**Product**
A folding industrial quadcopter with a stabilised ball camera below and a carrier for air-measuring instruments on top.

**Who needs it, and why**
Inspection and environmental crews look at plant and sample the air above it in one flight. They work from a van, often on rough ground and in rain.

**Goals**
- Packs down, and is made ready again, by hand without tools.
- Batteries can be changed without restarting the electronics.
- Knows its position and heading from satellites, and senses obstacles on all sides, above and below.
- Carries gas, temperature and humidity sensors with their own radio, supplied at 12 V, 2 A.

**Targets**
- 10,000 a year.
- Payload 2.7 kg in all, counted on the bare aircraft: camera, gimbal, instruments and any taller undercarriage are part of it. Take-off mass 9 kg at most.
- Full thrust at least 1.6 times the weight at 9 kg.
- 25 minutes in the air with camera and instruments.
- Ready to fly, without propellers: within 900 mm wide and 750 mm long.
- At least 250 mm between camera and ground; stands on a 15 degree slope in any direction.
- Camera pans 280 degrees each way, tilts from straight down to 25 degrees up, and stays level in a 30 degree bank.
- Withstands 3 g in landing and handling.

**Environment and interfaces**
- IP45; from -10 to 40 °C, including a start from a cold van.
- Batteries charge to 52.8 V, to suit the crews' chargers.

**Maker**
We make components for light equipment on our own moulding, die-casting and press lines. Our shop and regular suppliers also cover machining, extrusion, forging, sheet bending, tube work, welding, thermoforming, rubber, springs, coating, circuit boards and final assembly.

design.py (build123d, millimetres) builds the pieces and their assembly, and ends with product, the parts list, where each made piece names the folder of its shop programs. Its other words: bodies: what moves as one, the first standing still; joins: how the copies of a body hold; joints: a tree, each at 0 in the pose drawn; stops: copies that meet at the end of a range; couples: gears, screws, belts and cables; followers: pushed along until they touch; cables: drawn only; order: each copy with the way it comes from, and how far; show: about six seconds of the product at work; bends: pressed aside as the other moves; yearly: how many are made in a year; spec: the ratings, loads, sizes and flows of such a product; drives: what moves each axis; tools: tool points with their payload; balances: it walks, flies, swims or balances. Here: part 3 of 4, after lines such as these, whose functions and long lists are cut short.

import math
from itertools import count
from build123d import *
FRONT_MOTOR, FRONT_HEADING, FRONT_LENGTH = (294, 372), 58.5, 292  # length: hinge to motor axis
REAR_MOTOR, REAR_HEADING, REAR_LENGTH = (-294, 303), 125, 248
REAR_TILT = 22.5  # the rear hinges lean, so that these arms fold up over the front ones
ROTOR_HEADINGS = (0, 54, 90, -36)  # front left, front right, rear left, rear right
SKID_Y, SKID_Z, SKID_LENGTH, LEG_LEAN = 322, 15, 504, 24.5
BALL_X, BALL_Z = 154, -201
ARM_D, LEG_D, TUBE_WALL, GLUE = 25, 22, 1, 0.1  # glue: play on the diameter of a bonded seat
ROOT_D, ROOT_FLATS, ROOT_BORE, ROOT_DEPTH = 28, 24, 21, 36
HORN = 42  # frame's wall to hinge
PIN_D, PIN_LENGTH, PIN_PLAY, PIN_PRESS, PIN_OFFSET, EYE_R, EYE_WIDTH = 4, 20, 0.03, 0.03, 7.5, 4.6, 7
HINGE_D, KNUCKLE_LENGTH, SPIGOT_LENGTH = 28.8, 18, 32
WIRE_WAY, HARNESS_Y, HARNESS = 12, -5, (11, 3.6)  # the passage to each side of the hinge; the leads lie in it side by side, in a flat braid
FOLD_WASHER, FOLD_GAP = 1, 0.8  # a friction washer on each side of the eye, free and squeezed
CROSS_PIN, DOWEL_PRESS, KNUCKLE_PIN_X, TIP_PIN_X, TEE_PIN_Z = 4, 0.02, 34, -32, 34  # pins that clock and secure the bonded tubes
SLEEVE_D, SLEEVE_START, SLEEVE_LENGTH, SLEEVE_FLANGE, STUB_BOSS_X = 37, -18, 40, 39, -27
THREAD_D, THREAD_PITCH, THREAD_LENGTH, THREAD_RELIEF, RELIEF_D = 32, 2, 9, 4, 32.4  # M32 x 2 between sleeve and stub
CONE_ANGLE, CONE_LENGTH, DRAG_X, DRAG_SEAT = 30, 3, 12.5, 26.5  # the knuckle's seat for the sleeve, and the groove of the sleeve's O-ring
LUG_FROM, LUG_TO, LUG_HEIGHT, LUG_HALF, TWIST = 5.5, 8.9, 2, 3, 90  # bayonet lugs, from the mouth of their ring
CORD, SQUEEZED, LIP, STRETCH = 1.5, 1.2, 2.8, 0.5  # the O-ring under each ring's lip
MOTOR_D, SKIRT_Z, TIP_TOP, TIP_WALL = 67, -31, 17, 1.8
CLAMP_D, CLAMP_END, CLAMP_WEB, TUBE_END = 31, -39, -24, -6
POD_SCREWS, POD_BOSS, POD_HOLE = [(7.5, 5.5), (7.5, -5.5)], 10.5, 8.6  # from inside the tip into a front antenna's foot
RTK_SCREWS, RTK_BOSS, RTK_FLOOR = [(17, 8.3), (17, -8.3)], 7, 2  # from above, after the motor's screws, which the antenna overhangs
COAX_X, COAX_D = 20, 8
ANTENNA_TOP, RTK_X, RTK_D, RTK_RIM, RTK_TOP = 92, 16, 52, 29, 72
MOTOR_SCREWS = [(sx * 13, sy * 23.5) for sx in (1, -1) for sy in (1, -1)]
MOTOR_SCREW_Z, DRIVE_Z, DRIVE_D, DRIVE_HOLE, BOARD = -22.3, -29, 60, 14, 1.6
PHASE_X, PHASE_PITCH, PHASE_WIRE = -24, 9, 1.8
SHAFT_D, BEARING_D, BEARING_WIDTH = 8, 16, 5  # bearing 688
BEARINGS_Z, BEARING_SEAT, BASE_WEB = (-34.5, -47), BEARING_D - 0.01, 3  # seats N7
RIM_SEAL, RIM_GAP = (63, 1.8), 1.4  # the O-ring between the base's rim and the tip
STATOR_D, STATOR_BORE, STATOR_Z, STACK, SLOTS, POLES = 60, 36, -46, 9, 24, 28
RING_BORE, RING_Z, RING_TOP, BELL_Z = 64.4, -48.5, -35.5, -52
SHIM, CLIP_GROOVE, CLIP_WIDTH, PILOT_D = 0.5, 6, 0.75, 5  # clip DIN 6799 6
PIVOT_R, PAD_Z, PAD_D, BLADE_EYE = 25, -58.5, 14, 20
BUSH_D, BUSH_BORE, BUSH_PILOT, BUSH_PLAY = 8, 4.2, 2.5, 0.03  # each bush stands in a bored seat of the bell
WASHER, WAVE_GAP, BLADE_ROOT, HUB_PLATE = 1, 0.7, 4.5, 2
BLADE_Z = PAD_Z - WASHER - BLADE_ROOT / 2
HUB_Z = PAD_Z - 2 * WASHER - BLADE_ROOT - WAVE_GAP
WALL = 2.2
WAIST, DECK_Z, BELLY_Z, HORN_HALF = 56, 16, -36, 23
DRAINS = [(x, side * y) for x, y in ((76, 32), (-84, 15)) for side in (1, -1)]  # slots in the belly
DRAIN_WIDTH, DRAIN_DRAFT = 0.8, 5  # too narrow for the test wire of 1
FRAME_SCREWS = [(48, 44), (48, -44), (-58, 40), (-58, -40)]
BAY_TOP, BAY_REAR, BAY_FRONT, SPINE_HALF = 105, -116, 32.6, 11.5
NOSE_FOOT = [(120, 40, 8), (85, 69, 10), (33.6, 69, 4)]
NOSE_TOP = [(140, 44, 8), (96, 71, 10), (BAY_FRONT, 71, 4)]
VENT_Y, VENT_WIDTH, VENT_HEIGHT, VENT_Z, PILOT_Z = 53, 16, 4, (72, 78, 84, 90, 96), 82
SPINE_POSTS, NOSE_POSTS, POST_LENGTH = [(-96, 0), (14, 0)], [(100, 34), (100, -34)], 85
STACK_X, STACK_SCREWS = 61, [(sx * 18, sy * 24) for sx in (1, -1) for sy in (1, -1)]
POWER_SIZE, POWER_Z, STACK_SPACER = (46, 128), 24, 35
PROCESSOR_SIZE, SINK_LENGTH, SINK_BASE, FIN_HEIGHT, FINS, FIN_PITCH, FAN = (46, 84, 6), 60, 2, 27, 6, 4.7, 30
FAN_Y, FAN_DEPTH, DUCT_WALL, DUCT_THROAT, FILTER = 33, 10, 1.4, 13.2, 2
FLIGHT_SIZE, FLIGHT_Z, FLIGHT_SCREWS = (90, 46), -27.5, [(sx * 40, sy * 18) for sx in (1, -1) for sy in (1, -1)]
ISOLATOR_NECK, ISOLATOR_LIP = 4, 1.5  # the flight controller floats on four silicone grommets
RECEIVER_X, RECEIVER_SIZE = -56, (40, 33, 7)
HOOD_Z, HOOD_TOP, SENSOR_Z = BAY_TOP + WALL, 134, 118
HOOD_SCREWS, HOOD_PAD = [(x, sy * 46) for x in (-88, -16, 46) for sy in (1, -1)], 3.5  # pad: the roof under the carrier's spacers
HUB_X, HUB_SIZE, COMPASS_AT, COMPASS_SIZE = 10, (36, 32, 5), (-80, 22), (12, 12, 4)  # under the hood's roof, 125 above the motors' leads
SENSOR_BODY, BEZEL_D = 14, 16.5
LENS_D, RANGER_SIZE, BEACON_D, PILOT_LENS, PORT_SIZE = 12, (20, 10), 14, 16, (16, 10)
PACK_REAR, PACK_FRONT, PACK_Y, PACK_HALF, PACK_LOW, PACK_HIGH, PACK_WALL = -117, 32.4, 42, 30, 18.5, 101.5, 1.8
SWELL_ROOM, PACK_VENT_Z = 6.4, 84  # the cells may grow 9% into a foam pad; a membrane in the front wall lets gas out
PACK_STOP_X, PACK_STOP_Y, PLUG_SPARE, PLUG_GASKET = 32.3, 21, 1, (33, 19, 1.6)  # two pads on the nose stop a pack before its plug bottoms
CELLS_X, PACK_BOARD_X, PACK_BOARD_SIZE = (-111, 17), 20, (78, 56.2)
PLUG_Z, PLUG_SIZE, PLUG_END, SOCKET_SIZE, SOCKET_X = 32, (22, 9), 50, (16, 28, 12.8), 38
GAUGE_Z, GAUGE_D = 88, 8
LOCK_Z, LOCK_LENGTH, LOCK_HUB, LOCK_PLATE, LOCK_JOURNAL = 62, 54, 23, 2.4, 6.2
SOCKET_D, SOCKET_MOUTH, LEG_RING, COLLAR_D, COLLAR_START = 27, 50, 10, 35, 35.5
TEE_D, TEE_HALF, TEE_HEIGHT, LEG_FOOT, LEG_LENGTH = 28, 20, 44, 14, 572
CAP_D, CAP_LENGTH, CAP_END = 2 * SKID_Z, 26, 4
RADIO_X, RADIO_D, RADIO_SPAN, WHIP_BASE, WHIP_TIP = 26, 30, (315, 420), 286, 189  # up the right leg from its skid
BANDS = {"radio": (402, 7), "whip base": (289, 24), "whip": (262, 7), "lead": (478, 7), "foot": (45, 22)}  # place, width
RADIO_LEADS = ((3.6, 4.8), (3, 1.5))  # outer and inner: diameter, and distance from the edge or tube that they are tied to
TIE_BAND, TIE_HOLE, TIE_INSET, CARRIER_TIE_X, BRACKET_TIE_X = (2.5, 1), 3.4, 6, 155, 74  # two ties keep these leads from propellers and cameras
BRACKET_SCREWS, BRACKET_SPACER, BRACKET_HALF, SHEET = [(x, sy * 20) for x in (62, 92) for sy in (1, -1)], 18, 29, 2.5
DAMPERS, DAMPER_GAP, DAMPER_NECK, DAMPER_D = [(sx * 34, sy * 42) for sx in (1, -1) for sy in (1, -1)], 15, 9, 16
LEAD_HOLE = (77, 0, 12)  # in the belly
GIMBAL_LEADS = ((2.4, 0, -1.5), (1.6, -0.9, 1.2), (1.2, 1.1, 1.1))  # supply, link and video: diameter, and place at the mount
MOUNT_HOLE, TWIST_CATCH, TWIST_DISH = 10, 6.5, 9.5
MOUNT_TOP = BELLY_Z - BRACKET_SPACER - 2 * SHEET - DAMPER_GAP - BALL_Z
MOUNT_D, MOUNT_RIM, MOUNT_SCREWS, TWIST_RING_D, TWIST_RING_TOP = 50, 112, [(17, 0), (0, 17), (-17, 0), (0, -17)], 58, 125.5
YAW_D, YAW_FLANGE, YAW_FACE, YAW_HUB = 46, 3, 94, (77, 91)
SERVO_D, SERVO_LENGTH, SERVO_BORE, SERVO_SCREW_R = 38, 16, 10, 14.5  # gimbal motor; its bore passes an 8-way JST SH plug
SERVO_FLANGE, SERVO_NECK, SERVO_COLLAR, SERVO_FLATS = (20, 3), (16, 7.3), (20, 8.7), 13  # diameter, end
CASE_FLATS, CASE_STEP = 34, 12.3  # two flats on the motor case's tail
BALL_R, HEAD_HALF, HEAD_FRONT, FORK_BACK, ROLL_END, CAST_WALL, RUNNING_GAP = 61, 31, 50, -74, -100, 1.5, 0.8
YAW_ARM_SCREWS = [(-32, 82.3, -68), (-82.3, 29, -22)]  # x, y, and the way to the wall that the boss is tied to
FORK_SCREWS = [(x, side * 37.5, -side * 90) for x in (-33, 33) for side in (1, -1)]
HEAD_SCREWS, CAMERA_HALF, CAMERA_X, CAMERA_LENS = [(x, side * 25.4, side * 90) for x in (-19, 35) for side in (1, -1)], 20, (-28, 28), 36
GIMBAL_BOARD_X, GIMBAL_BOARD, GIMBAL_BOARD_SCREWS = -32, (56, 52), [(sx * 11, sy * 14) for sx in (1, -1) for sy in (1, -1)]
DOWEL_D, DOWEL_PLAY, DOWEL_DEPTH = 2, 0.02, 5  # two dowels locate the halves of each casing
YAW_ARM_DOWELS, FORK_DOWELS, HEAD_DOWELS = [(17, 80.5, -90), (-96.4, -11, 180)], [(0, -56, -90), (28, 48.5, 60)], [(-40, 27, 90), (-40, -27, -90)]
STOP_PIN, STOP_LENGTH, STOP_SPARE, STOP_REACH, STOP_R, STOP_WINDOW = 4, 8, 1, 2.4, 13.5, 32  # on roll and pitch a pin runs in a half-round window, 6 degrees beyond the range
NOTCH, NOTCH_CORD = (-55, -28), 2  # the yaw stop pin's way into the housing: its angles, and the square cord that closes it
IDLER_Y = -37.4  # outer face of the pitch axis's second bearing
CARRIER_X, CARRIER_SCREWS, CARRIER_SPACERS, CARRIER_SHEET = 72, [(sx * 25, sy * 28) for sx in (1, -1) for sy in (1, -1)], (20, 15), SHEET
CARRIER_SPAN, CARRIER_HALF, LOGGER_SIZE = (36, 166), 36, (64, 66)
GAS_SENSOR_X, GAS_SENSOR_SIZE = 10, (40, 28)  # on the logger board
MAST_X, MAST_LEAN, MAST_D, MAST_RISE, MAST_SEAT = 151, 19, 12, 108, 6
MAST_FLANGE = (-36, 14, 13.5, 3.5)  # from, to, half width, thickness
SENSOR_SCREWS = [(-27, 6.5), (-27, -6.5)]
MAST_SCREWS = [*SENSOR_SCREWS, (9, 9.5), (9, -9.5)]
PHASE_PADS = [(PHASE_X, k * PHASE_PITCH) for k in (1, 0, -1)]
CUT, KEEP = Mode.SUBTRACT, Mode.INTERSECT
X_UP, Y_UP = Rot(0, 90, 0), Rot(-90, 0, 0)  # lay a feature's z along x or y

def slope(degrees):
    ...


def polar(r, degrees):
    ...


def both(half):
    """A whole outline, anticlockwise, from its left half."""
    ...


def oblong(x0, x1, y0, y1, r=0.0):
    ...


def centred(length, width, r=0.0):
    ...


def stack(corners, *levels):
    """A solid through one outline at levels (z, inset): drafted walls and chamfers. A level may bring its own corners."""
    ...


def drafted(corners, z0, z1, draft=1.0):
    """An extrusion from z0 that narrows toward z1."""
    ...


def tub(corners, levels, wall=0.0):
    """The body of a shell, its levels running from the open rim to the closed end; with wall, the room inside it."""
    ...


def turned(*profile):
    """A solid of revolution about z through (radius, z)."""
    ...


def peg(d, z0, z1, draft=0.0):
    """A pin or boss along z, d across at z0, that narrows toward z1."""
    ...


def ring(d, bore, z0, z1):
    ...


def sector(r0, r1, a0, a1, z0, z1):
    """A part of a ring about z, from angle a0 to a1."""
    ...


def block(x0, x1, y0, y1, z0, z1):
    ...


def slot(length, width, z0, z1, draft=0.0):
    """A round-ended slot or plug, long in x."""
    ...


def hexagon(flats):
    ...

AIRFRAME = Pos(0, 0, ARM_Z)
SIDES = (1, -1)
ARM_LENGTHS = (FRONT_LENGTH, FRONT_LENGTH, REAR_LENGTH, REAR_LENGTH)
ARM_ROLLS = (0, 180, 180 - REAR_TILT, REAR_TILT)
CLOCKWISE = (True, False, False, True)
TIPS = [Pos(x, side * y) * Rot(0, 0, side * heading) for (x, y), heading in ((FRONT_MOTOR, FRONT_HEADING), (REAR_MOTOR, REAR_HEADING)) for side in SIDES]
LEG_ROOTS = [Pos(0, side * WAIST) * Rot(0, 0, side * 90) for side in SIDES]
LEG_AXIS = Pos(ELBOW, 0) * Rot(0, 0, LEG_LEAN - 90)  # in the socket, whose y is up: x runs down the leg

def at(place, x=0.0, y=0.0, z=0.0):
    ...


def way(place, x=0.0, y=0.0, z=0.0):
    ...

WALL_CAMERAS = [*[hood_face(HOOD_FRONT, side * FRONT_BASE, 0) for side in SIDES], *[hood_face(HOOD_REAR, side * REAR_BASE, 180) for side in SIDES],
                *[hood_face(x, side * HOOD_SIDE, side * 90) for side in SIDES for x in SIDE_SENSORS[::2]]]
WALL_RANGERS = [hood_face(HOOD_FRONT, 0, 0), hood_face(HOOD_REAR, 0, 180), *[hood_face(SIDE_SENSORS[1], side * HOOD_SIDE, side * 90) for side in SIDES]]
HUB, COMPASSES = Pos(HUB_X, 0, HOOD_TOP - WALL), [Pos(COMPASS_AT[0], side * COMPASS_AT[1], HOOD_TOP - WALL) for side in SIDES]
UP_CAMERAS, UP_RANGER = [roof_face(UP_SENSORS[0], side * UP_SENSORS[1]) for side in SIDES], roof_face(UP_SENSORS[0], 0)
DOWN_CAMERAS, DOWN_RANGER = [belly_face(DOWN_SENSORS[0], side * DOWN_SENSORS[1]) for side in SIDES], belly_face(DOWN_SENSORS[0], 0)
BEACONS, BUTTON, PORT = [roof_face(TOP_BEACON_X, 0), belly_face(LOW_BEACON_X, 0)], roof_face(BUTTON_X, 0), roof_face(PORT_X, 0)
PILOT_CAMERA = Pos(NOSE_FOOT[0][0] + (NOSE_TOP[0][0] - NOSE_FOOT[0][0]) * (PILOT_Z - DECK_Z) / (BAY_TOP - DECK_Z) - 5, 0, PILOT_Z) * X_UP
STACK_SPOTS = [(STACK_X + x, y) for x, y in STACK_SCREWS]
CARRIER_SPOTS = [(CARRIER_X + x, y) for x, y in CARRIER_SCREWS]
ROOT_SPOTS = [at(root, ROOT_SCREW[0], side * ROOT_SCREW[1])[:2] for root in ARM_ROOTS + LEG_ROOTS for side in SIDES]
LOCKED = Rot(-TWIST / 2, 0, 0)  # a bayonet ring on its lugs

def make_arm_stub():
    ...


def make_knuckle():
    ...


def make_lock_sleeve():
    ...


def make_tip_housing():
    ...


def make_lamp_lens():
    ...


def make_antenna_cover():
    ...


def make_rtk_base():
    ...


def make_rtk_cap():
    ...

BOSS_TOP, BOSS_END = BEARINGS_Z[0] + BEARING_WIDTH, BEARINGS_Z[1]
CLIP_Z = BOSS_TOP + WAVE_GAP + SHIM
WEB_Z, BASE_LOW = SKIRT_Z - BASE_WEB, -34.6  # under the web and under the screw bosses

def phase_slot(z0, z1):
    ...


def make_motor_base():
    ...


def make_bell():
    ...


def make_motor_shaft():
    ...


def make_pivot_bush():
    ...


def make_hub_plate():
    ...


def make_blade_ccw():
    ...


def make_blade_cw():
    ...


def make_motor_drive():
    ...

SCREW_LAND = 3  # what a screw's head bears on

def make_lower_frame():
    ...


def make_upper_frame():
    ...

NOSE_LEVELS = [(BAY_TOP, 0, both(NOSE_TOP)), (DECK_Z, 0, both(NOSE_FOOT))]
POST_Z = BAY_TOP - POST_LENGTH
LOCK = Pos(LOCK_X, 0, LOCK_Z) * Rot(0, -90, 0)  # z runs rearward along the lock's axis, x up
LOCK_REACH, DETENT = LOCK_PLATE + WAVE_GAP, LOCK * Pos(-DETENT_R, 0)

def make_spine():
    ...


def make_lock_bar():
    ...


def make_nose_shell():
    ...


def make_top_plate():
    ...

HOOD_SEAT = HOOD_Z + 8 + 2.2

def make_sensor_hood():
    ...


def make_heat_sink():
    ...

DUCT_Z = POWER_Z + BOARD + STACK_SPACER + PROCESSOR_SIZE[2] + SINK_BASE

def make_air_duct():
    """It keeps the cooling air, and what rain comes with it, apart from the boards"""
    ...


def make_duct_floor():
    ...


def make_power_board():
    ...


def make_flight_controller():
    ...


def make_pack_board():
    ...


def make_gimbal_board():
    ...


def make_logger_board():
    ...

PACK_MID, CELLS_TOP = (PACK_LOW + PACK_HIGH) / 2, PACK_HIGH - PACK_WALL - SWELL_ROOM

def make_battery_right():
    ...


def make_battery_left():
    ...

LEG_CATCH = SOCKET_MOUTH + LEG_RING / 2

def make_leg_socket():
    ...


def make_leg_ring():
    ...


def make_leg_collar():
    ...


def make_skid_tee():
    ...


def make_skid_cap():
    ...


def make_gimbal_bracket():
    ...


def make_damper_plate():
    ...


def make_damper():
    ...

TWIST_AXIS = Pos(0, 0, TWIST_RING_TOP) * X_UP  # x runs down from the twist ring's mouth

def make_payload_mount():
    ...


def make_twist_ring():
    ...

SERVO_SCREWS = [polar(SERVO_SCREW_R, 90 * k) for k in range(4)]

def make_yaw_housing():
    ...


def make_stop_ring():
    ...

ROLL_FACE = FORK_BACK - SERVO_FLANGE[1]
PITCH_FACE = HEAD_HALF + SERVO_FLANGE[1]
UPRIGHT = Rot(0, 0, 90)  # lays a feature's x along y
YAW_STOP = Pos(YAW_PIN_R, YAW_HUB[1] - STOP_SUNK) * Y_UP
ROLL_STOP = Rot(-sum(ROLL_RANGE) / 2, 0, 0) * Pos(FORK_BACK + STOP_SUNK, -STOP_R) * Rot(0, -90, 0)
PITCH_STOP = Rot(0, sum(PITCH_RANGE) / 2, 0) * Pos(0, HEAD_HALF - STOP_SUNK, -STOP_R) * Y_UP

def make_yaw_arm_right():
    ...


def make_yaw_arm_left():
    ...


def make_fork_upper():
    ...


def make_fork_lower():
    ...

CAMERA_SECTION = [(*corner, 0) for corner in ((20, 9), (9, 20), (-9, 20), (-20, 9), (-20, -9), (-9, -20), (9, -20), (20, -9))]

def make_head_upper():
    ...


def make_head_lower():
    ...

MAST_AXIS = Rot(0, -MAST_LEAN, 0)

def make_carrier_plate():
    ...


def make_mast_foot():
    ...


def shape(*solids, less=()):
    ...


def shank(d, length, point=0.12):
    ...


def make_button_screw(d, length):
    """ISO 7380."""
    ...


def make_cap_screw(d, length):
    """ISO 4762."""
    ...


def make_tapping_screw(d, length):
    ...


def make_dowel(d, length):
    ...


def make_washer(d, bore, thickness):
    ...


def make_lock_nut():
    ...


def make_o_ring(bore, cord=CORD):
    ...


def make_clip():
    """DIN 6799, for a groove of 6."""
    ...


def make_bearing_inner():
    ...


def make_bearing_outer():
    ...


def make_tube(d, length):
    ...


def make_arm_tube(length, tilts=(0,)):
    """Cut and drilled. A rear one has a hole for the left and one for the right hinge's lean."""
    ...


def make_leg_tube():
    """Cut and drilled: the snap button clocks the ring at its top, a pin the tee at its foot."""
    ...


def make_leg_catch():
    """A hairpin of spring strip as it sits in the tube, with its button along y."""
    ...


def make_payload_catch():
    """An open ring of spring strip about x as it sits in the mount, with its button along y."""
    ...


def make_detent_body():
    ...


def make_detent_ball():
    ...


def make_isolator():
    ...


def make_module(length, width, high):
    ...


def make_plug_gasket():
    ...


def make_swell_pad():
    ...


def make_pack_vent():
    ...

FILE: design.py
def make_spacer(length, stud=0):
    """A hexagonal M3 spacer, tapped at both ends, or with a stud below."""
    bores = [peg(3, length, max(length - 9, 1))] + [peg(3, 0, 9)] * (not stud)
    return shape(drafted(hexagon(5.5), 0, length, 0), *([shank(3, stud)] if stud else []), less=bores)


def make_stator():
    r, top = STATOR_D / 2, STATOR_Z + STACK
    with BuildPart() as stator:
        with BuildSketch(Plane.XY.offset(STATOR_Z)):
            Circle(r)
            Circle(STATOR_BORE / 2, mode=CUT)
            with PolarLocations(0, SLOTS, 180 / SLOTS):
                Polygon((21, -0.3), (r + 1, -0.9), (r + 1, 0.9), (21, 0.3), align=None, mode=CUT)
        extrude(amount=STACK)
        coil = stack([(28.2, 2.8, 0), (20.6, 2.2, 0), (20.6, -2.2, 0), (28.2, -2.8, 0)], (STATOR_Z - 1.8, 0.9), (STATOR_Z - 0.8, 0), (top + 0.8, 0), (top + 1.8, 0.9))
        add([Rot(0, 0, 360 / SLOTS * k) * coil for k in range(SLOTS)])
    return stator.part


def make_magnet_ring():
    with BuildPart() as rotor:
        add(ring(MOTOR_D, RING_BORE, RING_Z, RING_TOP))
        with Locations((0, 0, STATOR_Z + STACK / 2)), PolarLocations(STATOR_D / 2 + 1.5, POLES):
            Box(2.2, 5.6, STACK + 0.6)
    return rotor.part


def make_link_antenna():
    return shape(peg(COAX_D, TIP_TOP - 5, TIP_TOP), turned((0, TIP_TOP), (5, TIP_TOP), (5, TIP_TOP + 3), (2.5, TIP_TOP + 6), (2.5, ANTENNA_TOP - 6), (0, ANTENNA_TOP - 6)))


def make_rtk_antenna():
    foot = RTK_RIM + 2
    return shape(turned((0, foot), (19, foot), (19, foot + 6), (14, foot + 7), (14, foot + 33), (0, foot + 33)))


def glass(d, z):
    """The dished front of a lens."""
    return turned((0, z - 0.4), (0.2 * d, z - 0.7), (0.3 * d, z - 1.3), (0.41 * d, z), (0.41 * d, z + 1), (0, z + 1))


def make_stereo_camera():
    return shape(drafted(centred(SENSOR_BODY, SENSOR_BODY), -8, 0, 0), peg(LENS_D, 0, 3.6), less=[glass(LENS_D, 3.6)])


def make_ranger():
    length, width = RANGER_SIZE
    return shape(block(-12, 12, -6, 6, -8, 0), slot(length, width, 0, 3), less=[Pos(side * 4.6, 0) * glass(9, 3) for side in SIDES])


def make_beacon():
    return shape(peg(BEACON_D + 3, -6, 0), turned((0, 0), (BEACON_D / 2, 0), (BEACON_D / 2, 4), (BEACON_D / 2 - 2, 6.5), (0, 7)))


def make_button():
    return shape(peg(LENS_D + 3, -8, 0), peg(LENS_D, 0, 2.6), peg(LENS_D - 3, 2.6, 3.2))


def make_pilot_camera():
    return shape(block(-10, 10, -10, 10, -14, -0.5), peg(PILOT_LENS, -0.5, 8), less=[glass(PILOT_LENS, 8)])


def make_grommet():
    d = LEAD_HOLE[2]
    return shape(turned((0, -1.4), (d / 2 + 0.6, -1.4), (d / 2 + 2, 0), (d / 2, 0), (d / 2, WALL), (d / 2 + 1.2, WALL), (d / 2 - 0.4, WALL + 1.6), (0, WALL + 1.6)),
                 less=[Pos(2 * x, 2 * y) * peg(lead, -2, WALL + 2) for lead, x, y in GIMBAL_LEADS])


def make_drain_wick():
    """As it lies in a drain slot, from the belly's outer face; a dab of glue at one edge holds it."""
    top = WALL + 1.5
    return shape(stack(centred(3, DRAIN_WIDTH), (-2.3, 0), (0, 0), (top, -top * slope(DRAIN_DRAFT))))


def make_notch_cord():
    """As bent into the yaw housing's notch, a running gap above the hub."""
    r, low = YAW_D / 2, YAW_HUB[1] + RUNNING_GAP
    return shape(sector(r - NOTCH_CORD, r, NOTCH[0] + 0.4, NOTCH[1] - 0.4, low, low + NOTCH_CORD))


def make_mount_potting():
    return shape(peg(MOUNT_HOLE, MOUNT_TOP - WALL, MOUNT_TOP), less=[Pos(x, y) * peg(lead, MOUNT_RIM, MOUNT_TOP) for lead, x, y in GIMBAL_LEADS])


def harness_slot(x0, x1):
    return Pos(0, HARNESS_Y) * X_UP * slot(*HARNESS, x0, x1)


def make_bung():
    """It closes an arm's tube and grips the sleeved leads, so that folding doesn't pull on their solder joints."""
    r = ARM_D / 2 - TUBE_WALL
    return shape(X_UP * turned((0, -10), (r - 0.4, -10), (r + 0.2, -0.5), (0, -0.5)), less=[harness_slot(-11, 0)])


def make_wiper():
    """As squeezed into a stub's bore: it grips the leads and keeps spray from following them into the frame."""
    start = -HORN - ROOT_DEPTH
    return shape(X_UP * peg(ROOT_BORE + 0.2, start + 1, start + 11, 0.8), less=[harness_slot(start, start + 12)])


def make_potting():
    return shape(phase_slot(WEB_Z, SKIRT_Z), less=[Pos(*pad) * peg(PHASE_WIRE, WEB_Z - 1, SKIRT_Z + 1) for pad in PHASE_PADS])


def make_vent_filter(side):
    """As it lies on the nose's wall."""
    with BuildPart() as pad:
        add(tub(None, NOSE_LEVELS, WALL + 0.05))
        add(tub(None, NOSE_LEVELS, WALL + FILTER), mode=CUT)
        add(Pos(0, side * VENT_Y) * block(NOSE_FOOT[1][0], NOSE_TOP[0][0], -VENT_WIDTH / 2 - 2, VENT_WIDTH / 2 + 2, VENT_Z[0] - 5.5, VENT_Z[-1] + 4.5), mode=KEEP)
    return pad.part


def make_port_adapter():
    return shape(slot(*PORT_SIZE, -4, WALL), stack(centred(40, 30, 4), (WALL, 0), (WALL + 13, 1), (WALL + 15, 3)))


def make_receiver():
    length, width, high = RECEIVER_SIZE
    return shape(drafted(centred(length, width, 2), 0, -2, 0), drafted(centred(length - 6, width - 8, 1), -2, -high, 0))


def make_processor():
    length, width, high = PROCESSOR_SIZE
    return shape(drafted(centred(length, width, 3), 0, high, 0), less=[Pos(x, y) * peg(3.2, -1, high + 1) for x, y in STACK_SCREWS])


def make_fan():
    vanes = [Rot(0, 0, 360 / 7 * k) * Pos(9.5, 0, 5) * Rot(50, 0, 0) * block(-4.5, 4.8, -4, 4, -0.4, 0.4) for k in range(7)]
    return shape(shape(drafted(centred(FAN, FAN, 2), 0, FAN_DEPTH, 0), less=[peg(FAN - 2, -1, 11)]), peg(13, 1, 9), *vanes)


def make_cells():
    side = PACK_HALF - PACK_WALL - GLUE / 2
    return shape(stack(oblong(*CELLS_X, PACK_LOW + 2.5, CELLS_TOP, 4), (-side, 3), (3 - side, 0), (side - 3, 0), (side, 3)))


def make_pack_plug():
    return shape(stack(centred(PLUG_SIZE[1], PLUG_SIZE[0], 1), (0, 0), (PLUG_END - PACK_BOARD_X - BOARD - 1, 0), (PLUG_END - PACK_BOARD_X - BOARD, 0.6)))


def make_pack_socket():
    length, width, high = SOCKET_SIZE
    mouth = block(-length, PLUG_END + PLUG_SPARE - SOCKET_X - length / 2, -PLUG_SIZE[0] / 2 - 0.2, PLUG_SIZE[0] / 2 + 0.2, (high - PLUG_SIZE[1]) / 2 - 0.2, (high + PLUG_SIZE[1]) / 2 + 0.2)
    return shape(block(-length / 2, length / 2, -width / 2, width / 2, 0, high), less=[mouth])


def make_gauge():
    return shape(peg(GAUGE_D, -0.3, 2.1), peg(GAUGE_D + 4, 2.1, 5))


def make_servo_case():
    r, bore = SERVO_D / 2, SERVO_BORE / 2 + 1.1
    case = turned((bore, 0), (r - 0.5, 0), (r, -0.5), (r, 0.5 - SERVO_LENGTH), (r - 0.5, -SERVO_LENGTH), (bore, -SERVO_LENGTH))
    flats = [Rot(0, 0, turn) * block(-r, r, CASE_FLATS / 2, r + 1, -SERVO_LENGTH, -CASE_STEP) for turn in (0, 180)]
    return shape(case, less=[*flats, *[Pos(x, y) * peg(2.5, -SERVO_LENGTH, 5.5 - SERVO_LENGTH) for x, y in SERVO_SCREWS]])


def make_servo_output():
    neck = peg(SERVO_NECK[0], SERVO_FLANGE[1], SERVO_NECK[1]).intersect(block(-12, 12, -SERVO_FLATS / 2, SERVO_FLATS / 2, 0, 12)).solid()
    return shape(peg(SERVO_BORE + 2, 0.5 - SERVO_LENGTH, 1), peg(SERVO_FLANGE[0], 0.2, SERVO_FLANGE[1]), neck, peg(SERVO_COLLAR[0], SERVO_NECK[1], SERVO_COLLAR[1]), less=[peg(SERVO_BORE, -20, 20)])


def make_zoom_camera():
    rear, front = CAMERA_X
    barrel_end = HEAD_FRONT - CAST_WALL - 0.4
    lens = turned((0, front), (CAMERA_HALF - 0.5, front), (CAMERA_HALF - 0.5, barrel_end), (CAMERA_LENS / 2, barrel_end), (CAMERA_LENS / 2, HEAD_FRONT + 0.05), (22, HEAD_FRONT + 0.05),
                  (21, HEAD_FRONT + 3), (0, HEAD_FRONT + 3))
    posts = [Pos(x, y) * peg(4.5, rear, GIMBAL_BOARD_X) for x, y in GIMBAL_BOARD_SCREWS]
    return shape(drafted(CAMERA_SECTION, rear, front, 0), lens, *posts,
                 less=[glass(42, HEAD_FRONT + 3), *[Pos(x, y) * peg(2, GIMBAL_BOARD_X, GIMBAL_BOARD_X + 6) for x, y in GIMBAL_BOARD_SCREWS]])


def make_payload_socket():
    return shape(ring(20, 6, MOUNT_RIM + 5, MOUNT_TOP - WALL), less=[peg(14.2, MOUNT_RIM, MOUNT_RIM + 9.1)])


def make_payload_plug():
    return shape(ring(20, 6, MOUNT_RIM, MOUNT_RIM + 4.9), ring(14, 6, MOUNT_RIM + 4, MOUNT_RIM + 9))


def make_gas_sensor():
    return shape(drafted(centred(*GAS_SENSOR_SIZE, 3), 0, 7, 0), *[Pos(x, 0) * peg(16, 7, 17, 2) for x in (-10, 10)])


def make_air_sensor():
    return shape(drafted(centred(18, 24, 3), 0, -6, 0), less=[Pos(0, y) * peg(3, 0, -5.5) for _, y in SENSOR_SCREWS])


def make_radio():
    r, (low, high) = RADIO_D / 2, RADIO_SPAN
    return shape(turned((0, WHIP_TIP), (3.2, WHIP_TIP), (4, WHIP_TIP + 2), (5.5, WHIP_BASE - 40), (5.5, WHIP_BASE), (9, WHIP_BASE), (9, low), (r - 2, low), (r, low + 3), (r, high - 3),
                        (r - 2, high), (0, high)))


def make_band(name, other=0.0, ahead=RADIO_X):
    """A strap round the right leg and round what lies ahead of it, other being its radius."""
    def loop(more, z0, z1):
        near, far = LEG_D / 2 + more, other + more
        if not other:
            return peg(2 * near, z0, z1)
        turn = math.degrees(math.acos((near - far) / ahead))
        (ax, ay), (bx, by) = polar(near, turn), polar(far, turn)
        rim = Wire([Edge.make_three_point_arc((ax, ay, z0), (-near, 0, z0), (ax, -ay, z0)), Edge.make_line((ax, -ay, z0), (ahead + bx, -by, z0)),
                    Edge.make_three_point_arc((ahead + bx, -by, z0), (ahead + far, 0, z0), (ahead + bx, by, z0)), Edge.make_line((ahead + bx, by, z0), (ax, ay, z0))])
        return Solid.extrude(Face(rim), (0, 0, z1 - z0))

    low, width = BANDS[name]
    return shape(loop(1, low, low + width), less=[loop(0, low - 1, low + width + 1)])

def make_cable_tie():
    """Drawn tight through a plate's hole and round the radio's leads, which lie along z at its edge; x runs into the plate."""
    (width, thick), (lead, out) = TIE_BAND, RADIO_LEADS[0]
    near, far, r = TIE_INSET - math.sqrt(TIE_HOLE ** 2 - width ** 2) / 2, -out - lead / 2, lead / 2
    loop = both([(near, SHEET / 2, 0), (far, r + 0.1, r - 0.1)])
    head = block(-width, width, r, r + 3.5, -width / 2 - thick, width / 2 + thick)
    return shape(stack(loop, (-width / 2, -thick), (width / 2, -thick)), head, less=[drafted(loop, -width, width, 0)])


# ================================================================ where the groups stand
FLIP = Rot(180, 0, 0)
PODS = [AIRFRAME * tip for tip in TIPS]
HINGES = [pod * Pos(-length, 0) * Rot(roll, 0, 0) for pod, length, roll in zip(PODS, ARM_LENGTHS, ARM_ROLLS)]
ROTORS = [Pos(*at(pod)) * Rot(0, 0, heading) for pod, heading in zip(PODS, ROTOR_HEADINGS)]
PIVOTS = [rotor * Rot(0, 0, turn) * Pos(PIVOT_R, 0) for rotor in ROTORS for turn in (0, 180)]
PACKS = [AIRFRAME * Pos(0, side * PACK_Y) * Rot(90, 0, 0) for side in SIDES]
PACK_BOARDS = [pack * Pos(PACK_BOARD_X, PACK_MID) * X_UP * Rot(0, 0, 90) for pack in PACKS]
SOCKETS = [AIRFRAME * root * Rot(90, 0, 0) for root in LEG_ROOTS]
DOWN_LEGS = [socket * LEG_AXIS for socket in SOCKETS]
FEET = [Pos(0, side * SKID_Y, SKID_Z) * Rot(side * LEG_LEAN, 0, 0) for side in SIDES]
POWER = AIRFRAME * Pos(STACK_X, 0, POWER_Z)
PROCESSOR = POWER * Pos(0, 0, BOARD + STACK_SPACER)
SINK_PLACE = PROCESSOR * Pos(0, 0, PROCESSOR_SIZE[2])
GASKET_X = NOSE_FOOT[2][0] + (BAY_FRONT - NOSE_FOOT[2][0]) * (PLUG_Z - DECK_Z) / (BAY_TOP - DECK_Z)
BALL = AIRFRAME * Pos(BALL_X, 0, BALL_Z)
BRACKET_Z = BELLY_Z - BRACKET_SPACER - SHEET
SERVOS = [BALL * Pos(0, 0, YAW_FACE) * FLIP, BALL * Pos(ROLL_FACE, 0) * X_UP * Rot(0, 0, 90), BALL * Pos(0, PITCH_FACE) * Rot(90, 0, 0)]
SERVO_CASES = [SERVOS[0], SERVOS[1] * Rot(0, 0, 90), SERVOS[2]]
YAW_PLACE = BALL * Rot(90, 0, 0)
GIMBAL_BOARD_PLACE = BALL * Pos(GIMBAL_BOARD_X, 0) * Rot(0, -90, 0)
CARRIER_Z = HOOD_TOP + CARRIER_SPACERS[0]
LOGGER = AIRFRAME * Pos(CARRIER_X, 0, CARRIER_Z + CARRIER_SHEET + CARRIER_SPACERS[1])
MAST_FOOT = AIRFRAME * Pos(MAST_X, 0, CARRIER_Z + CARRIER_SHEET)
MAST_HEAD = MAST_FOOT * Pos(-MAST_RISE * slope(MAST_LEAN), 0, MAST_RISE) * Rot(0, 180, 0)
TIES = [AIRFRAME * Pos(x, -half, z + SHEET / 2) * X_UP * UPRIGHT for x, half, z in ((CARRIER_TIE_X, CARRIER_HALF, CARRIER_Z), (BRACKET_TIE_X, BRACKET_HALF, BRACKET_Z))]
MAST_LENGTH = MAST_RISE / math.cos(math.radians(MAST_LEAN)) - 2 * MAST_SEAT
TUBE_LENGTHS = [length - KNUCKLE_LENGTH + TUBE_END for length in (FRONT_LENGTH, REAR_LENGTH)]
SKID_TUBE, CROSS_TUBE = SKID_LENGTH - 2 * CAP_END, 2 * (WAIST - ROOT_DEPTH) - 0.4


def on(place, points, z=0.0, turn=Location()):
    return [place * Pos(x, y, z) * turn for x, y, *_ in points]


if __name__ == "__main__":
    stub, knuckle, sleeve, tip, lens = make_arm_stub(), make_knuckle(), make_lock_sleeve(), make_tip_housing(), make_lamp_lens()
    front_tube, rear_tube = make_arm_tube(FRONT_LENGTH), make_arm_tube(REAR_LENGTH, (REAR_TILT, -REAR_TILT))
    antenna_cover, link_antenna, rtk_base, rtk_cap, rtk_antenna = make_antenna_cover(), make_link_antenna(), make_rtk_base(), make_rtk_cap(), make_rtk_antenna()
    motor_base, bell, shaft, stator, magnets, drive = make_motor_base(), make_bell(), make_motor_shaft(), make_stator(), make_magnet_ring(), make_motor_drive()
    inner, outer, clip, shim = make_bearing_inner(), make_bearing_outer(), make_clip(), make_washer(10.5, SHAFT_D + 0.1, SHIM)
    blade_cw, blade_ccw, hub_plate, bush = make_blade_cw(), make_blade_ccw(), make_hub_plate(), make_pivot_bush()
    nylon_washer, wave_washer, bearing_spring = make_washer(PAD_D, BUSH_D + 0.2, WASHER), make_washer(PAD_D, BUSH_D + 0.2, 0.5), make_washer(10.5, SHAFT_D + 0.1, 0.5)
    hinge_pin, fold_washer, arm_o_ring, rim_seal = make_dowel(PIN_D, PIN_LENGTH), make_washer(9, PIN_D + 0.1, FOLD_WASHER), make_o_ring(DRAG_SEAT - STRETCH), make_o_ring(*RIM_SEAL)
    cross_pins, casing_dowel, stop_pin = {length: make_dowel(CROSS_PIN, length) for length in (25, 30)}, make_dowel(DOWEL_D, 8), make_dowel(STOP_PIN, STOP_LENGTH)
    blade_screw, isolator, compass, leg_catch = make_button_screw(4, 18), make_isolator(), make_module(*COMPASS_SIZE), make_leg_catch()
    plug_gasket, swell_pad, pack_vent, duct_floor = make_plug_gasket(), make_swell_pad(), make_pack_vent(), make_duct_floor()
    m3 = {length: make_button_screw(3, length) for length in (8, 12, 16, 20)}
    m25, casing_screw, m2 = make_button_screw(2.5, 6), make_cap_screw(2.5, 8), make_cap_screw(2, 6)
    long_tapping, short_tapping, small_tapping = make_tapping_screw(2.9, 13), make_tapping_screw(2.9, 9.5), make_tapping_screw(2.2, 9.5)
    camera, ranger, beacon, post, stack_spacer = make_stereo_camera(), make_ranger(), make_beacon(), make_spacer(POST_LENGTH), make_spacer(STACK_SPACER)
    pack_left, pack_right, cells, pack_board, plug, gauge = make_battery_left(), make_battery_right(), make_cells(), make_pack_board(), make_pack_plug(), make_gauge()
    pack_socket, leg_socket, leg_ring, collar, leg_o_ring = make_pack_socket(), make_leg_socket(), make_leg_ring(), make_leg_collar(), make_o_ring(LEG_D - STRETCH)
    leg_tube, skid_tube, tee, cap = make_leg_tube(), make_tube(LEG_D, SKID_TUBE), make_skid_tee(), make_skid_cap()
    damper, bracket_spacer, servo_case, servo_output = make_damper(), make_spacer(BRACKET_SPACER), make_servo_case(), make_servo_output()
    low_spacer, high_spacer, mast_foot, nut = make_spacer(CARRIER_SPACERS[0]), make_spacer(CARRIER_SPACERS[1], 6), make_mast_foot(), make_lock_nut()
    bung, wiper, potting, cable_tie, drain_wick = make_bung(), make_wiper(), make_potting(), make_cable_tie(), make_drain_wick()
    assembly = Compound(children=[
        AIRFRAME * make_lower_frame(),  # Lower frame-1
        AIRFRAME * Pos(*LEAD_HOLE[:2], BELLY_Z) * make_grommet(),  # Grommet-1
        *[place * drain_wick for place in on(AIRFRAME, DRAINS, BELLY_Z)],  # Drain wick
        AIRFRAME * make_upper_frame(),  # Upper frame-1
        *[place * long_tapping for place in on(AIRFRAME, ROOT_SPOTS + FRAME_SCREWS, -SCREW_LAND, FLIP)],  # Frame screw
        AIRFRAME * Pos(0, 0, FLIGHT_Z) * make_flight_controller(),  # Flight controller-1
        *[place * isolator for place in on(AIRFRAME, FLIGHT_SCREWS, FLIGHT_Z)],  # Controller grommet
        *[place * small_tapping for place in on(AIRFRAME, FLIGHT_SCREWS, FLIGHT_Z + BOARD + ISOLATOR_LIP)],  # Controller screw
        AIRFRAME * Pos(RECEIVER_X, 0, DECK_Z - WALL) * make_receiver(),  # RTK receiver-1
        AIRFRAME * make_spine(),  # Battery spine-1
        AIRFRAME * make_nose_shell(),  # Nose shell-1
        AIRFRAME * make_vent_filter(1),  # Left vent filter-1
        AIRFRAME * make_vent_filter(-1),  # Right vent filter-1
        *[AIRFRAME * Pos(GASKET_X, side * PACK_Y, PLUG_Z) * Rot(0, -90, 0) * plug_gasket for side in SIDES],  # Plug gasket
        *[place * post for place in on(AIRFRAME, SPINE_POSTS + NOSE_POSTS, POST_Z)],  # Tie post
        *[place * m3[12] for place in on(AIRFRAME, SPINE_POSTS + NOSE_POSTS, DECK_Z - WALL, FLIP)],  # Deck screw
        POWER * make_power_board(),  # Power board-1
        *[AIRFRAME * Pos(SOCKET_X + SOCKET_SIZE[0] / 2, side * PACK_Y, POWER_Z + BOARD) * pack_socket for side in SIDES],  # Battery socket
        *[place * stack_spacer for place in on(POWER, STACK_SCREWS, BOARD)],  # Stack spacer
        *[place * m3[20] for place in on(AIRFRAME, STACK_SPOTS, DECK_Z - WALL, FLIP)],  # Stack screw
        PROCESSOR * make_processor(),  # Vision and radio processor-1
        SINK_PLACE * make_heat_sink(),  # Heat sink-1
        AIRFRAME * make_air_duct(),  # Air duct-1
        *[AIRFRAME * place * duct_floor for place in (Pos(0, 0, DUCT_Z - SINK_BASE), Pos(0, 0, DUCT_Z) * FLIP)],  # Duct floor
        *[place * m3[16] for place in on(SINK_PLACE, STACK_SCREWS, SINK_BASE + DUCT_WALL)],  # Sink screw
        SINK_PLACE * Pos(0, FAN_Y, SINK_BASE + FAN / 2) * Y_UP * make_fan(),  # Fan-1
        AIRFRAME * PILOT_CAMERA * make_pilot_camera(),  # Pilot camera-1
        AIRFRAME * make_top_plate(),  # Top plate-1
        *[place * m3[8] for place in on(AIRFRAME, SPINE_POSTS + NOSE_POSTS, HOOD_Z)],  # Plate screw
        AIRFRAME * make_sensor_hood(),  # Sensor hood-1
        *[place * short_tapping for place in on(AIRFRAME, HOOD_SCREWS, HOOD_SEAT)],  # Hood screw
        *[AIRFRAME * face * camera for face in WALL_CAMERAS + UP_CAMERAS + DOWN_CAMERAS],  # Stereo camera
        *[AIRFRAME * face * ranger for face in [*WALL_RANGERS, UP_RANGER, DOWN_RANGER]],  # Infrared ranger
        *[AIRFRAME * face * beacon for face in BEACONS],  # Beacon
        AIRFRAME * BUTTON * make_button(),  # Power button-1
        AIRFRAME * HUB * make_module(*HUB_SIZE),  # Sensor hub-1
        *[AIRFRAME * place * compass for place in COMPASSES],  # Compass
        AIRFRAME * DETENT * make_detent_body(),  # Lock detent-1
        AIRFRAME * DETENT * make_detent_ball(),  # Detent plunger-1
        AIRFRAME * LOCK * make_lock_bar(),  # Lock bar-1
        AIRFRAME * LOCK * Pos(0, 0, LOCK_PLATE + 0.1) * make_washer(12, 6.4, 0.5),  # Lock spring-1
        AIRFRAME * LOCK * Pos(0, 0, LOCK_REACH) * make_washer(12, 3.2, 1),  # Lock washer-1
        AIRFRAME * LOCK * Pos(0, 0, LOCK_REACH + 1) * short_tapping,  # Lock screw-1
        *[pack * pack_left for pack in PACKS],  # Battery case left
        *[pack * pack_right for pack in PACKS],  # Battery case right
        *[pack * cells for pack in PACKS],  # Cell stack
        *[place * pack_board for place in PACK_BOARDS],  # Battery board
        *[place * Pos(PLUG_Z - PACK_MID, 0, BOARD) * plug for place in PACK_BOARDS],  # Battery plug
        *[pack * Pos(PACK_REAR, GAUGE_Z) * X_UP * gauge for pack in PACKS],  # Charge gauge
        *[pack * swell_pad for pack in PACKS],  # Swell pad
        *[pack * Pos(PACK_FRONT, PACK_VENT_Z) * X_UP * pack_vent for pack in PACKS],  # Battery vent
        *[hinge * stub for hinge in HINGES],  # Arm stub
        *[hinge * wiper for hinge in HINGES],  # Foam grommet
        *[hinge * knuckle for hinge in HINGES],  # Knuckle
        *[hinge * Pos(0, PIN_OFFSET, -PIN_LENGTH / 2) * hinge_pin for hinge in HINGES],  # Hinge pin
        *[hinge * Pos(0, PIN_OFFSET, (side * (EYE_WIDTH + FOLD_GAP) - FOLD_WASHER) / 2) * fold_washer for hinge in HINGES for side in SIDES],  # Fold washer
        *[pod * front_tube for pod in PODS[:2]],  # Front arm tube
        *[pod * rear_tube for pod in PODS[2:]],  # Rear arm tube
        *[hinge * Pos(KNUCKLE_PIN_X, 0, -12.5) * cross_pins[25] for hinge in HINGES],  # Knuckle pin
        *[pod * Pos(TIP_PIN_X, 0, -15) * cross_pins[30] for pod in PODS],  # Tip pin
        *[hinge * Pos(DRAG_X, 0) * X_UP * arm_o_ring for hinge in HINGES],  # Sleeve O-ring
        *[hinge * Pos(SLEEVE_START, 0) * sleeve for hinge in HINGES],  # Lock sleeve
        *[hinge * Pos(length + TUBE_END, 0) * bung for hinge, length in zip(HINGES, ARM_LENGTHS)],  # Harness bung
        *[pod * tip for pod in PODS],  # Tip housing
        *[pod * lens for pod in PODS[:2]],  # Front lamp lens
        *[pod * lens for pod in PODS[2:]],  # Rear lamp lens
        *[pod * Pos(COAX_X, 0) * link_antenna for pod in PODS[:2]],  # Link antenna
        *[pod * antenna_cover for pod in PODS[:2]],  # Antenna cover
        *[pod * rtk_base for pod in PODS[2:]],  # RTK base
        *[pod * Pos(RTK_X, 0) * rtk_antenna for pod in PODS[2:]],  # RTK antenna
        *[pod * Pos(RTK_X, 0) * rtk_cap for pod in PODS[2:]],  # RTK cap
        *[place * short_tapping for pod in PODS[:2] for place in on(pod, POD_SCREWS, TIP_TOP - TIP_WALL, FLIP)],  # Pod screw
        *[place * m3[8] for pod in PODS[2:] for place in on(pod, RTK_SCREWS, TIP_TOP + RTK_FLOOR)],  # RTK screw
        *[pod * Pos(0, 0, DRIVE_Z) * drive for pod in PODS],  # Motor drive
        *[pod * motor_base for pod in PODS],  # Motor base
        *[pod * Pos(0, 0, SKIRT_Z - RIM_GAP / 2) * rim_seal for pod in PODS],  # Motor O-ring
        *[place * m3[12] for pod in PODS for place in on(pod, MOTOR_SCREWS, MOTOR_SCREW_Z)],  # Motor screw
        *[pod * stator for pod in PODS],  # Stator
        *[pod * potting for pod in PODS],  # Potting
        *[pod * Pos(0, 0, z) * outer for pod in PODS for z in BEARINGS_Z],  # Motor bearing outer
        *[rotor * Pos(0, 0, z) * inner for rotor in ROTORS for z in BEARINGS_Z],  # Motor bearing inner
        *[rotor * bell for rotor in ROTORS],  # Bell
        *[rotor * magnets for rotor in ROTORS],  # Magnet ring
        *[rotor * shaft for rotor in ROTORS],  # Motor shaft
        *[rotor * Pos(0, 0, BOSS_TOP + 0.1) * bearing_spring for rotor in ROTORS],  # Bearing spring
        *[rotor * Pos(0, 0, CLIP_Z - SHIM) * shim for rotor in ROTORS],  # Shim
        *[rotor * Pos(0, 0, CLIP_Z) * clip for rotor in ROTORS],  # Shaft clip
        *[pivot * bush for pivot in PIVOTS],  # Pivot bush
        *[pivot * Pos(0, 0, z) * nylon_washer for pivot in PIVOTS for z in (PAD_Z - WASHER, HUB_Z + WAVE_GAP)],  # Blade washer
        *[pivot * Pos(0, 0, HUB_Z + 0.1) * wave_washer for pivot in PIVOTS],  # Blade spring
        *[pivot * Pos(0, 0, BLADE_Z) * blade_cw for k, pivot in enumerate(PIVOTS) if CLOCKWISE[k // 2]],  # Blade CW
        *[pivot * Pos(0, 0, BLADE_Z) * blade_ccw for k, pivot in enumerate(PIVOTS) if not CLOCKWISE[k // 2]],  # Blade CCW
        *[rotor * Pos(0, 0, HUB_Z - HUB_PLATE) * hub_plate for rotor in ROTORS],  # Hub plate
        *[pivot * Pos(0, 0, HUB_Z - HUB_PLATE) * FLIP * blade_screw for pivot in PIVOTS],  # Blade screw
        *[socket * leg_socket for socket in SOCKETS],  # Leg socket
        AIRFRAME * Pos(0, -CROSS_TUBE / 2) * Y_UP * make_tube(ARM_D, CROSS_TUBE),  # Cross tube-1
        *[leg * Pos(SOCKET_MOUTH, 0) * X_UP * leg_ring for leg in DOWN_LEGS],  # Leg ring
        *[leg * Pos(SOCKET_MOUTH + LEG_RING + SQUEEZED / 2, 0) * X_UP * leg_o_ring for leg in DOWN_LEGS],  # Collar O-ring
        *[leg * Pos(COLLAR_START, 0) * LOCKED * collar for leg in DOWN_LEGS],  # Leg collar
        *[leg * leg_tube for leg in DOWN_LEGS],  # Leg tube
        *[leg * Pos(LEG_CATCH, 0) * LOCKED * leg_catch for leg in DOWN_LEGS],  # Leg catch
        *[foot * tee for foot in FEET],  # Skid tee
        *[foot * Pos(0, -12.5, TEE_PIN_Z) * Y_UP * cross_pins[25] for foot in FEET],  # Tee pin
        *[foot * Pos(-SKID_TUBE / 2, 0) * X_UP * skid_tube for foot in FEET],  # Skid tube
        *[foot * Rot(0, side * 90, 0) * Pos(0, 0, SKID_TUBE / 2) * cap for foot in FEET for side in SIDES],  # Skid cap
        FEET[1] * Pos(RADIO_X, 0) * make_radio(),  # Leg radio-1
        FEET[1] * make_band("radio", RADIO_D / 2),  # Radio strap-1
        FEET[1] * make_band("whip base", 9),  # Wide strap-1
        FEET[1] * make_band("whip", 5.5),  # Whip strap-1
        FEET[1] * make_band("lead", RADIO_LEADS[0][0] / 2, LEG_D / 2 + RADIO_LEADS[0][1]),  # Lead strap-1
        FEET[1] * make_band("foot"),  # Foot strap-1
        *[place * bracket_spacer for place in on(AIRFRAME, BRACKET_SCREWS, BRACKET_Z + SHEET)],  # Bracket spacer
        *[place * m3[8] for place in on(AIRFRAME, BRACKET_SCREWS, BELLY_Z + WALL) + on(AIRFRAME, BRACKET_SCREWS, BRACKET_Z, FLIP)],  # Bracket screw
        AIRFRAME * Pos(BALL_X, 0, BRACKET_Z) * make_gimbal_bracket(),  # Gimbal bracket-1
        *[place * damper for place in on(BALL, DAMPERS, MOUNT_TOP + SHEET + DAMPER_GAP / 2)],  # Damper
        BALL * Pos(0, 0, MOUNT_TOP) * make_damper_plate(),  # Damper plate-1
        BALL * make_payload_mount(),  # Payload mount-1
        *[place * short_tapping for place in on(BALL, MOUNT_SCREWS, MOUNT_TOP + SHEET)],  # Mount screw
        BALL * make_payload_socket(),  # Payload socket-1
        BALL * make_mount_potting(),  # Mount potting-1
        BALL * TWIST_AXIS * Pos(TWIST_CATCH, 0) * LOCKED * make_payload_catch(),  # Payload catch-1
        BALL * make_payload_plug(),  # Payload plug-1
        BALL * TWIST_AXIS * LOCKED * make_twist_ring(),  # Twist ring-1
        BALL * Pos(0, 0, MOUNT_RIM - YAW_FLANGE - SQUEEZED / 2) * make_o_ring(YAW_D - STRETCH),  # Twist O-ring-1
        BALL * make_yaw_housing(),  # Yaw housing-1
        BALL * make_notch_cord(),  # Notch cord-1
        *[place * m25 for place in on(BALL, SERVO_SCREWS, MOUNT_RIM)],  # Yaw screw
        *[place * servo_case for place in SERVO_CASES],  # Gimbal motor case
        *[place * servo_output for place in SERVOS],  # Gimbal motor output
        YAW_PLACE * make_yaw_arm_right(),  # Yaw arm right-1
        YAW_PLACE * make_yaw_arm_left(),  # Yaw arm left-1
        BALL * make_fork_upper(),  # Fork upper-1
        BALL * make_fork_lower(),  # Fork lower-1
        BALL * make_head_upper(),  # Head upper-1
        BALL * make_head_lower(),  # Head lower-1
        *[place * casing_screw for place in on(YAW_PLACE, YAW_ARM_SCREWS, -SCREW_LAND, FLIP) + on(BALL, FORK_SCREWS + HEAD_SCREWS, -SCREW_LAND, FLIP)],  # Casing screw
        *[place * casing_dowel for place in on(YAW_PLACE, YAW_ARM_DOWELS, -4) + on(BALL, FORK_DOWELS + HEAD_DOWELS, -4)],  # Casing dowel
        *[place * stop_pin for place in (YAW_PLACE * YAW_STOP, BALL * ROLL_STOP, BALL * PITCH_STOP)],  # Stop pin
        BALL * Pos(0, 0, YAW_HUB[1]) * Rot(0, 0, 180) * make_stop_ring(),  # Stop ring-1
        BALL * Pos(0, IDLER_Y) * Y_UP * outer,  # Pitch bearing outer-1
        BALL * Pos(0, IDLER_Y) * Y_UP * inner,  # Pitch bearing inner-1
        BALL * Pos(0, IDLER_Y - 1.2) * Y_UP * make_dowel(SHAFT_D, 18),  # Pitch axle-1
        BALL * X_UP * make_zoom_camera(),  # Zoom camera-1
        GIMBAL_BOARD_PLACE * make_gimbal_board(),  # Gimbal board-1
        *[place * m2 for place in on(GIMBAL_BOARD_PLACE, GIMBAL_BOARD_SCREWS, BOARD)],  # Camera screw
        AIRFRAME * PORT * make_port_adapter(),  # Port adapter-1
        *[place * low_spacer for place in on(AIRFRAME, CARRIER_SPOTS, HOOD_TOP)],  # Carrier spacer
        *[place * m3[8] for place in on(AIRFRAME, CARRIER_SPOTS, HOOD_TOP - HOOD_PAD, FLIP) + on(LOGGER, CARRIER_SCREWS, BOARD)],  # Carrier screw
        AIRFRAME * Pos(0, 0, CARRIER_Z) * make_carrier_plate(),  # Carrier plate-1
        *[place * high_spacer for place in on(AIRFRAME, CARRIER_SPOTS, CARRIER_Z + CARRIER_SHEET)],  # Logger spacer
        LOGGER * make_logger_board(),  # Logger board-1
        LOGGER * Pos(GAS_SENSOR_X, 0, BOARD) * make_gas_sensor(),  # Gas sensor-1
        *[place * mast_foot for place in (MAST_FOOT, MAST_HEAD)],  # Mast foot
        MAST_FOOT * MAST_AXIS * Pos(0, 0, MAST_SEAT) * make_tube(MAST_D, MAST_LENGTH),  # Mast tube-1
        *[place * m3[12] for place in on(MAST_FOOT, MAST_SCREWS, MAST_FLANGE[3])],  # Mast screw
        *[place * nut for place in on(MAST_FOOT, MAST_SCREWS, -CARRIER_SHEET, FLIP)],  # Mast nut
        MAST_HEAD * Pos(SENSOR_SCREWS[0][0], 0) * make_air_sensor(),  # Air sensor-1
        *[place * m3[8] for place in on(MAST_HEAD, SENSOR_SCREWS, MAST_FLANGE[3])],  # Sensor screw
        *[place * cable_tie for place in TIES],  # Cable tie
    ])


# ================================================================ product
BLACK, GRAPHITE, PAINT, CARBON = "#1c1d20 plastic", "#2b2d31 plastic", "#26272b paint", "#1a1a1c plastic"
NYLON, CASTING = "PA6-GF30", "aluminium A380"
UP, DOWN, AHEAD, BEHIND, LEFT, RIGHT = [0, 0, 1], [0, 0, -1], [1, 0, 0], [-1, 0, 0], [0, 1, 0], [0, -1, 0]


def made(folder, material, finish, **more):
    return {"folder": folder, "material": material, "finish": finish, **more}


def bought(name, material, finish, grams, **more):
    return {"bought": name, "material": material, "finish": finish, "grams": grams, **more}


def screw(name):
    return {"bought": name, "finish": "blackened steel"}


def thread(d, start, end, male=False):
    return {"male": male, "d": d, "pitch": {2: 0.4, 2.5: 0.45, 3: 0.5, THREAD_D: THREAD_PITCH}[d], "from": list(start), "to": list(end)}


def spacer(length, stud=0, metal="aluminium"):
    ends = [thread(3, (0, 0, length), (0, 0, length - 9)), thread(3, (0, 0, 0), (0, 0, -stud if stud else 9), bool(stud))]
    return bought(f"hexagon spacer M3 x {length}, {'male-female' if stud else 'female-female'}", metal, "brass" if metal == "brass" else "aluminium",
                  round(length * (0.18 if metal == "brass" else 0.065), 1), threads=ends)


def carbon(d, length, drilled=False):
    return bought(f"carbon fibre tube {d} x {d - 2 * TUBE_WALL}, {length:.0f} long" + ", drilled" * drilled, "carbon fibre", CARBON,
                  round(math.pi * (d - TUBE_WALL) * TUBE_WALL * length * 0.00155))


def wave(bore, d, newtons):
    return bought(f"wave washer {bore} x {d} x 0.2, 1.5 high when free, {newtons} N at {WAVE_GAP}", "spring steel", "blackened steel", 0.1)


def strap(width):
    return bought(f"hook-and-loop strap, {width} wide", "fabric", "white plastic", round(width / 8, 1), flexible=True)


def copies(name, *numbers):
    return [f"{name}-{n}" for n in numbers]


def share(name, k, each):
    """The copies of a piece that belong to the k-th of several like groups."""
    return copies(name, *range(k * each + 1, (k + 1) * each + 1))


def put(names, direction=None, travel=20, **more):
    names = [names] if isinstance(names, str) else names
    return {"put": names, **({"from": direction, "travel": travel} if direction else {}), **more}


def group(name, *steps):
    return {"group": name, "steps": list(steps)}


def twisted_on(name, place, travel):
    return put(name, way(place, 1), travel, turn={"at": at(place), "axis": way(place, 1), "angle": TWIST})


THRUST = 40  # newtons, the most that one rotor gives
LOCK_DETENT = "spring plunger 5 x 11 with switch, 14 N, 5 V"  # 8 N at the tip of the bar turn it; the motors start only when it has dropped in
MOTOR_KIT = "frameless outrunner motor 6009, 24 slots, 28 poles, 120 rpm/V, 52.8 V 17 A"  # 0.08 N m an ampere
GIMBAL_MOTOR = "direct-drive gimbal motor 38 x 16 with hollow shaft, two ball bearings, magnetic encoder and socket, 12 V 0.9 A"  # 0.18 N m an ampere
PIECES = {
    "Lower frame": made("lower_frame", NYLON, GRAPHITE), "Upper frame": made("upper_frame", NYLON, GRAPHITE), "Battery spine": made("spine", NYLON, BLACK),
    "Nose shell": made("nose_shell", "PC-ABS", GRAPHITE), "Top plate": made("top_plate", NYLON, BLACK), "Sensor hood": made("sensor_hood", "PC-ABS", "#34373d plastic"),
    "Lock bar": made("lock_bar", NYLON, GRAPHITE), "Heat sink": made("heat_sink", "aluminium 6063-T6", "aluminium"),
    "Battery case left": made("battery_left", "PC-ABS V0", BLACK), "Battery case right": made("battery_right", "PC-ABS V0", BLACK),
    "Power board": made("power_board", "FR4", "green plastic"), "Flight controller": made("flight_controller", "FR4", "green plastic"),
    "Battery board": made("pack_board", "FR4", "green plastic"), "Motor drive": made("motor_drive", "FR4", "green plastic"),
    "Gimbal board": made("gimbal_board", "FR4", "green plastic"), "Logger board": made("logger_board", "FR4", BLACK),
    "Arm stub": made("arm_stub", CASTING, "#3a3c40 paint", threads=[thread(THREAD_D, (SLEEVE_START + THREAD_LENGTH, 0, 0), (SLEEVE_START + 1, 0, 0), True)]),
    "Lock sleeve": made("lock_sleeve", NYLON, BLACK, threads=[thread(THREAD_D, (0, 0, 0), (THREAD_LENGTH, 0, 0))]), "Knuckle": made("knuckle", CASTING, "#3a3c40 paint"),
    "Air duct": made("air_duct", "PC-ABS", BLACK), "Duct floor": made("duct_floor", "PC", BLACK), "Stop ring": made("stop_ring", "stainless steel 304", "stainless steel"),
    "Tip housing": made("tip_housing", CASTING, PAINT), "Front lamp lens": made("lamp_lens", "PC", "#e0261c plastic"), "Rear lamp lens": made("lamp_lens", "PC", "#f0ece0 plastic"),
    "Antenna cover": made("antenna_cover", "ASA", GRAPHITE), "RTK base": made("rtk_base", "ASA", GRAPHITE), "RTK cap": made("rtk_cap", "ASA", "#34373d plastic"),
    "Motor base": made("motor_base", CASTING, PAINT), "Bell": made("bell", CASTING, PAINT), "Motor shaft": made("motor_shaft", "stainless steel 303", "stainless steel"),
    "Pivot bush": made("pivot_bush", "stainless steel 303", "stainless steel"), "Hub plate": made("hub_plate", "aluminium 5052-H32", "black anodised aluminium"),
    "Blade CW": made("blade_cw", NYLON, BLACK), "Blade CCW": made("blade_ccw", NYLON, BLACK),

    "Leg socket": made("leg_socket", CASTING, "#3a3c40 paint"), "Leg ring": made("leg_ring", NYLON, BLACK), "Leg collar": made("leg_collar", NYLON, BLACK),
    "Skid tee": made("skid_tee", NYLON, BLACK), "Skid cap": made("skid_cap", "rubber EPDM", "black rubber"),
    "Gimbal bracket": made("gimbal_bracket", "aluminium 5052-H32", PAINT), "Damper plate": made("damper_plate", "aluminium 5052-H32", PAINT),
    "Damper": made("damper", "silicone", "black rubber"), "Payload mount": made("payload_mount", NYLON, BLACK), "Twist ring": made("twist_ring", NYLON, BLACK),
    "Yaw housing": made("yaw_housing", NYLON, BLACK), "Yaw arm right": made("yaw_arm_right", CASTING, PAINT), "Yaw arm left": made("yaw_arm_left", CASTING, PAINT),
    "Fork upper": made("fork_upper", CASTING, PAINT), "Fork lower": made("fork_lower", CASTING, PAINT),
    "Head upper": made("head_upper", CASTING, PAINT), "Head lower": made("head_lower", CASTING, PAINT),
    "Carrier plate": made("carrier_plate", "aluminium 5052-H32", PAINT), "Mast foot": made("mast_foot", NYLON, BLACK),
    "Front arm tube": carbon(ARM_D, TUBE_LENGTHS[0], True), "Rear arm tube": carbon(ARM_D, TUBE_LENGTHS[1], True), "Leg tube": carbon(LEG_D, LEG_LENGTH, True), "Skid tube": carbon(LEG_D, SKID_TUBE),
    "Mast tube": carbon(MAST_D, MAST_LENGTH), "Cross tube": carbon(ARM_D, CROSS_TUBE),
    "Stator": bought(MOTOR_KIT, "copper", "copper", 108), "Magnet ring": bought(MOTOR_KIT, "steel", PAINT, 50),
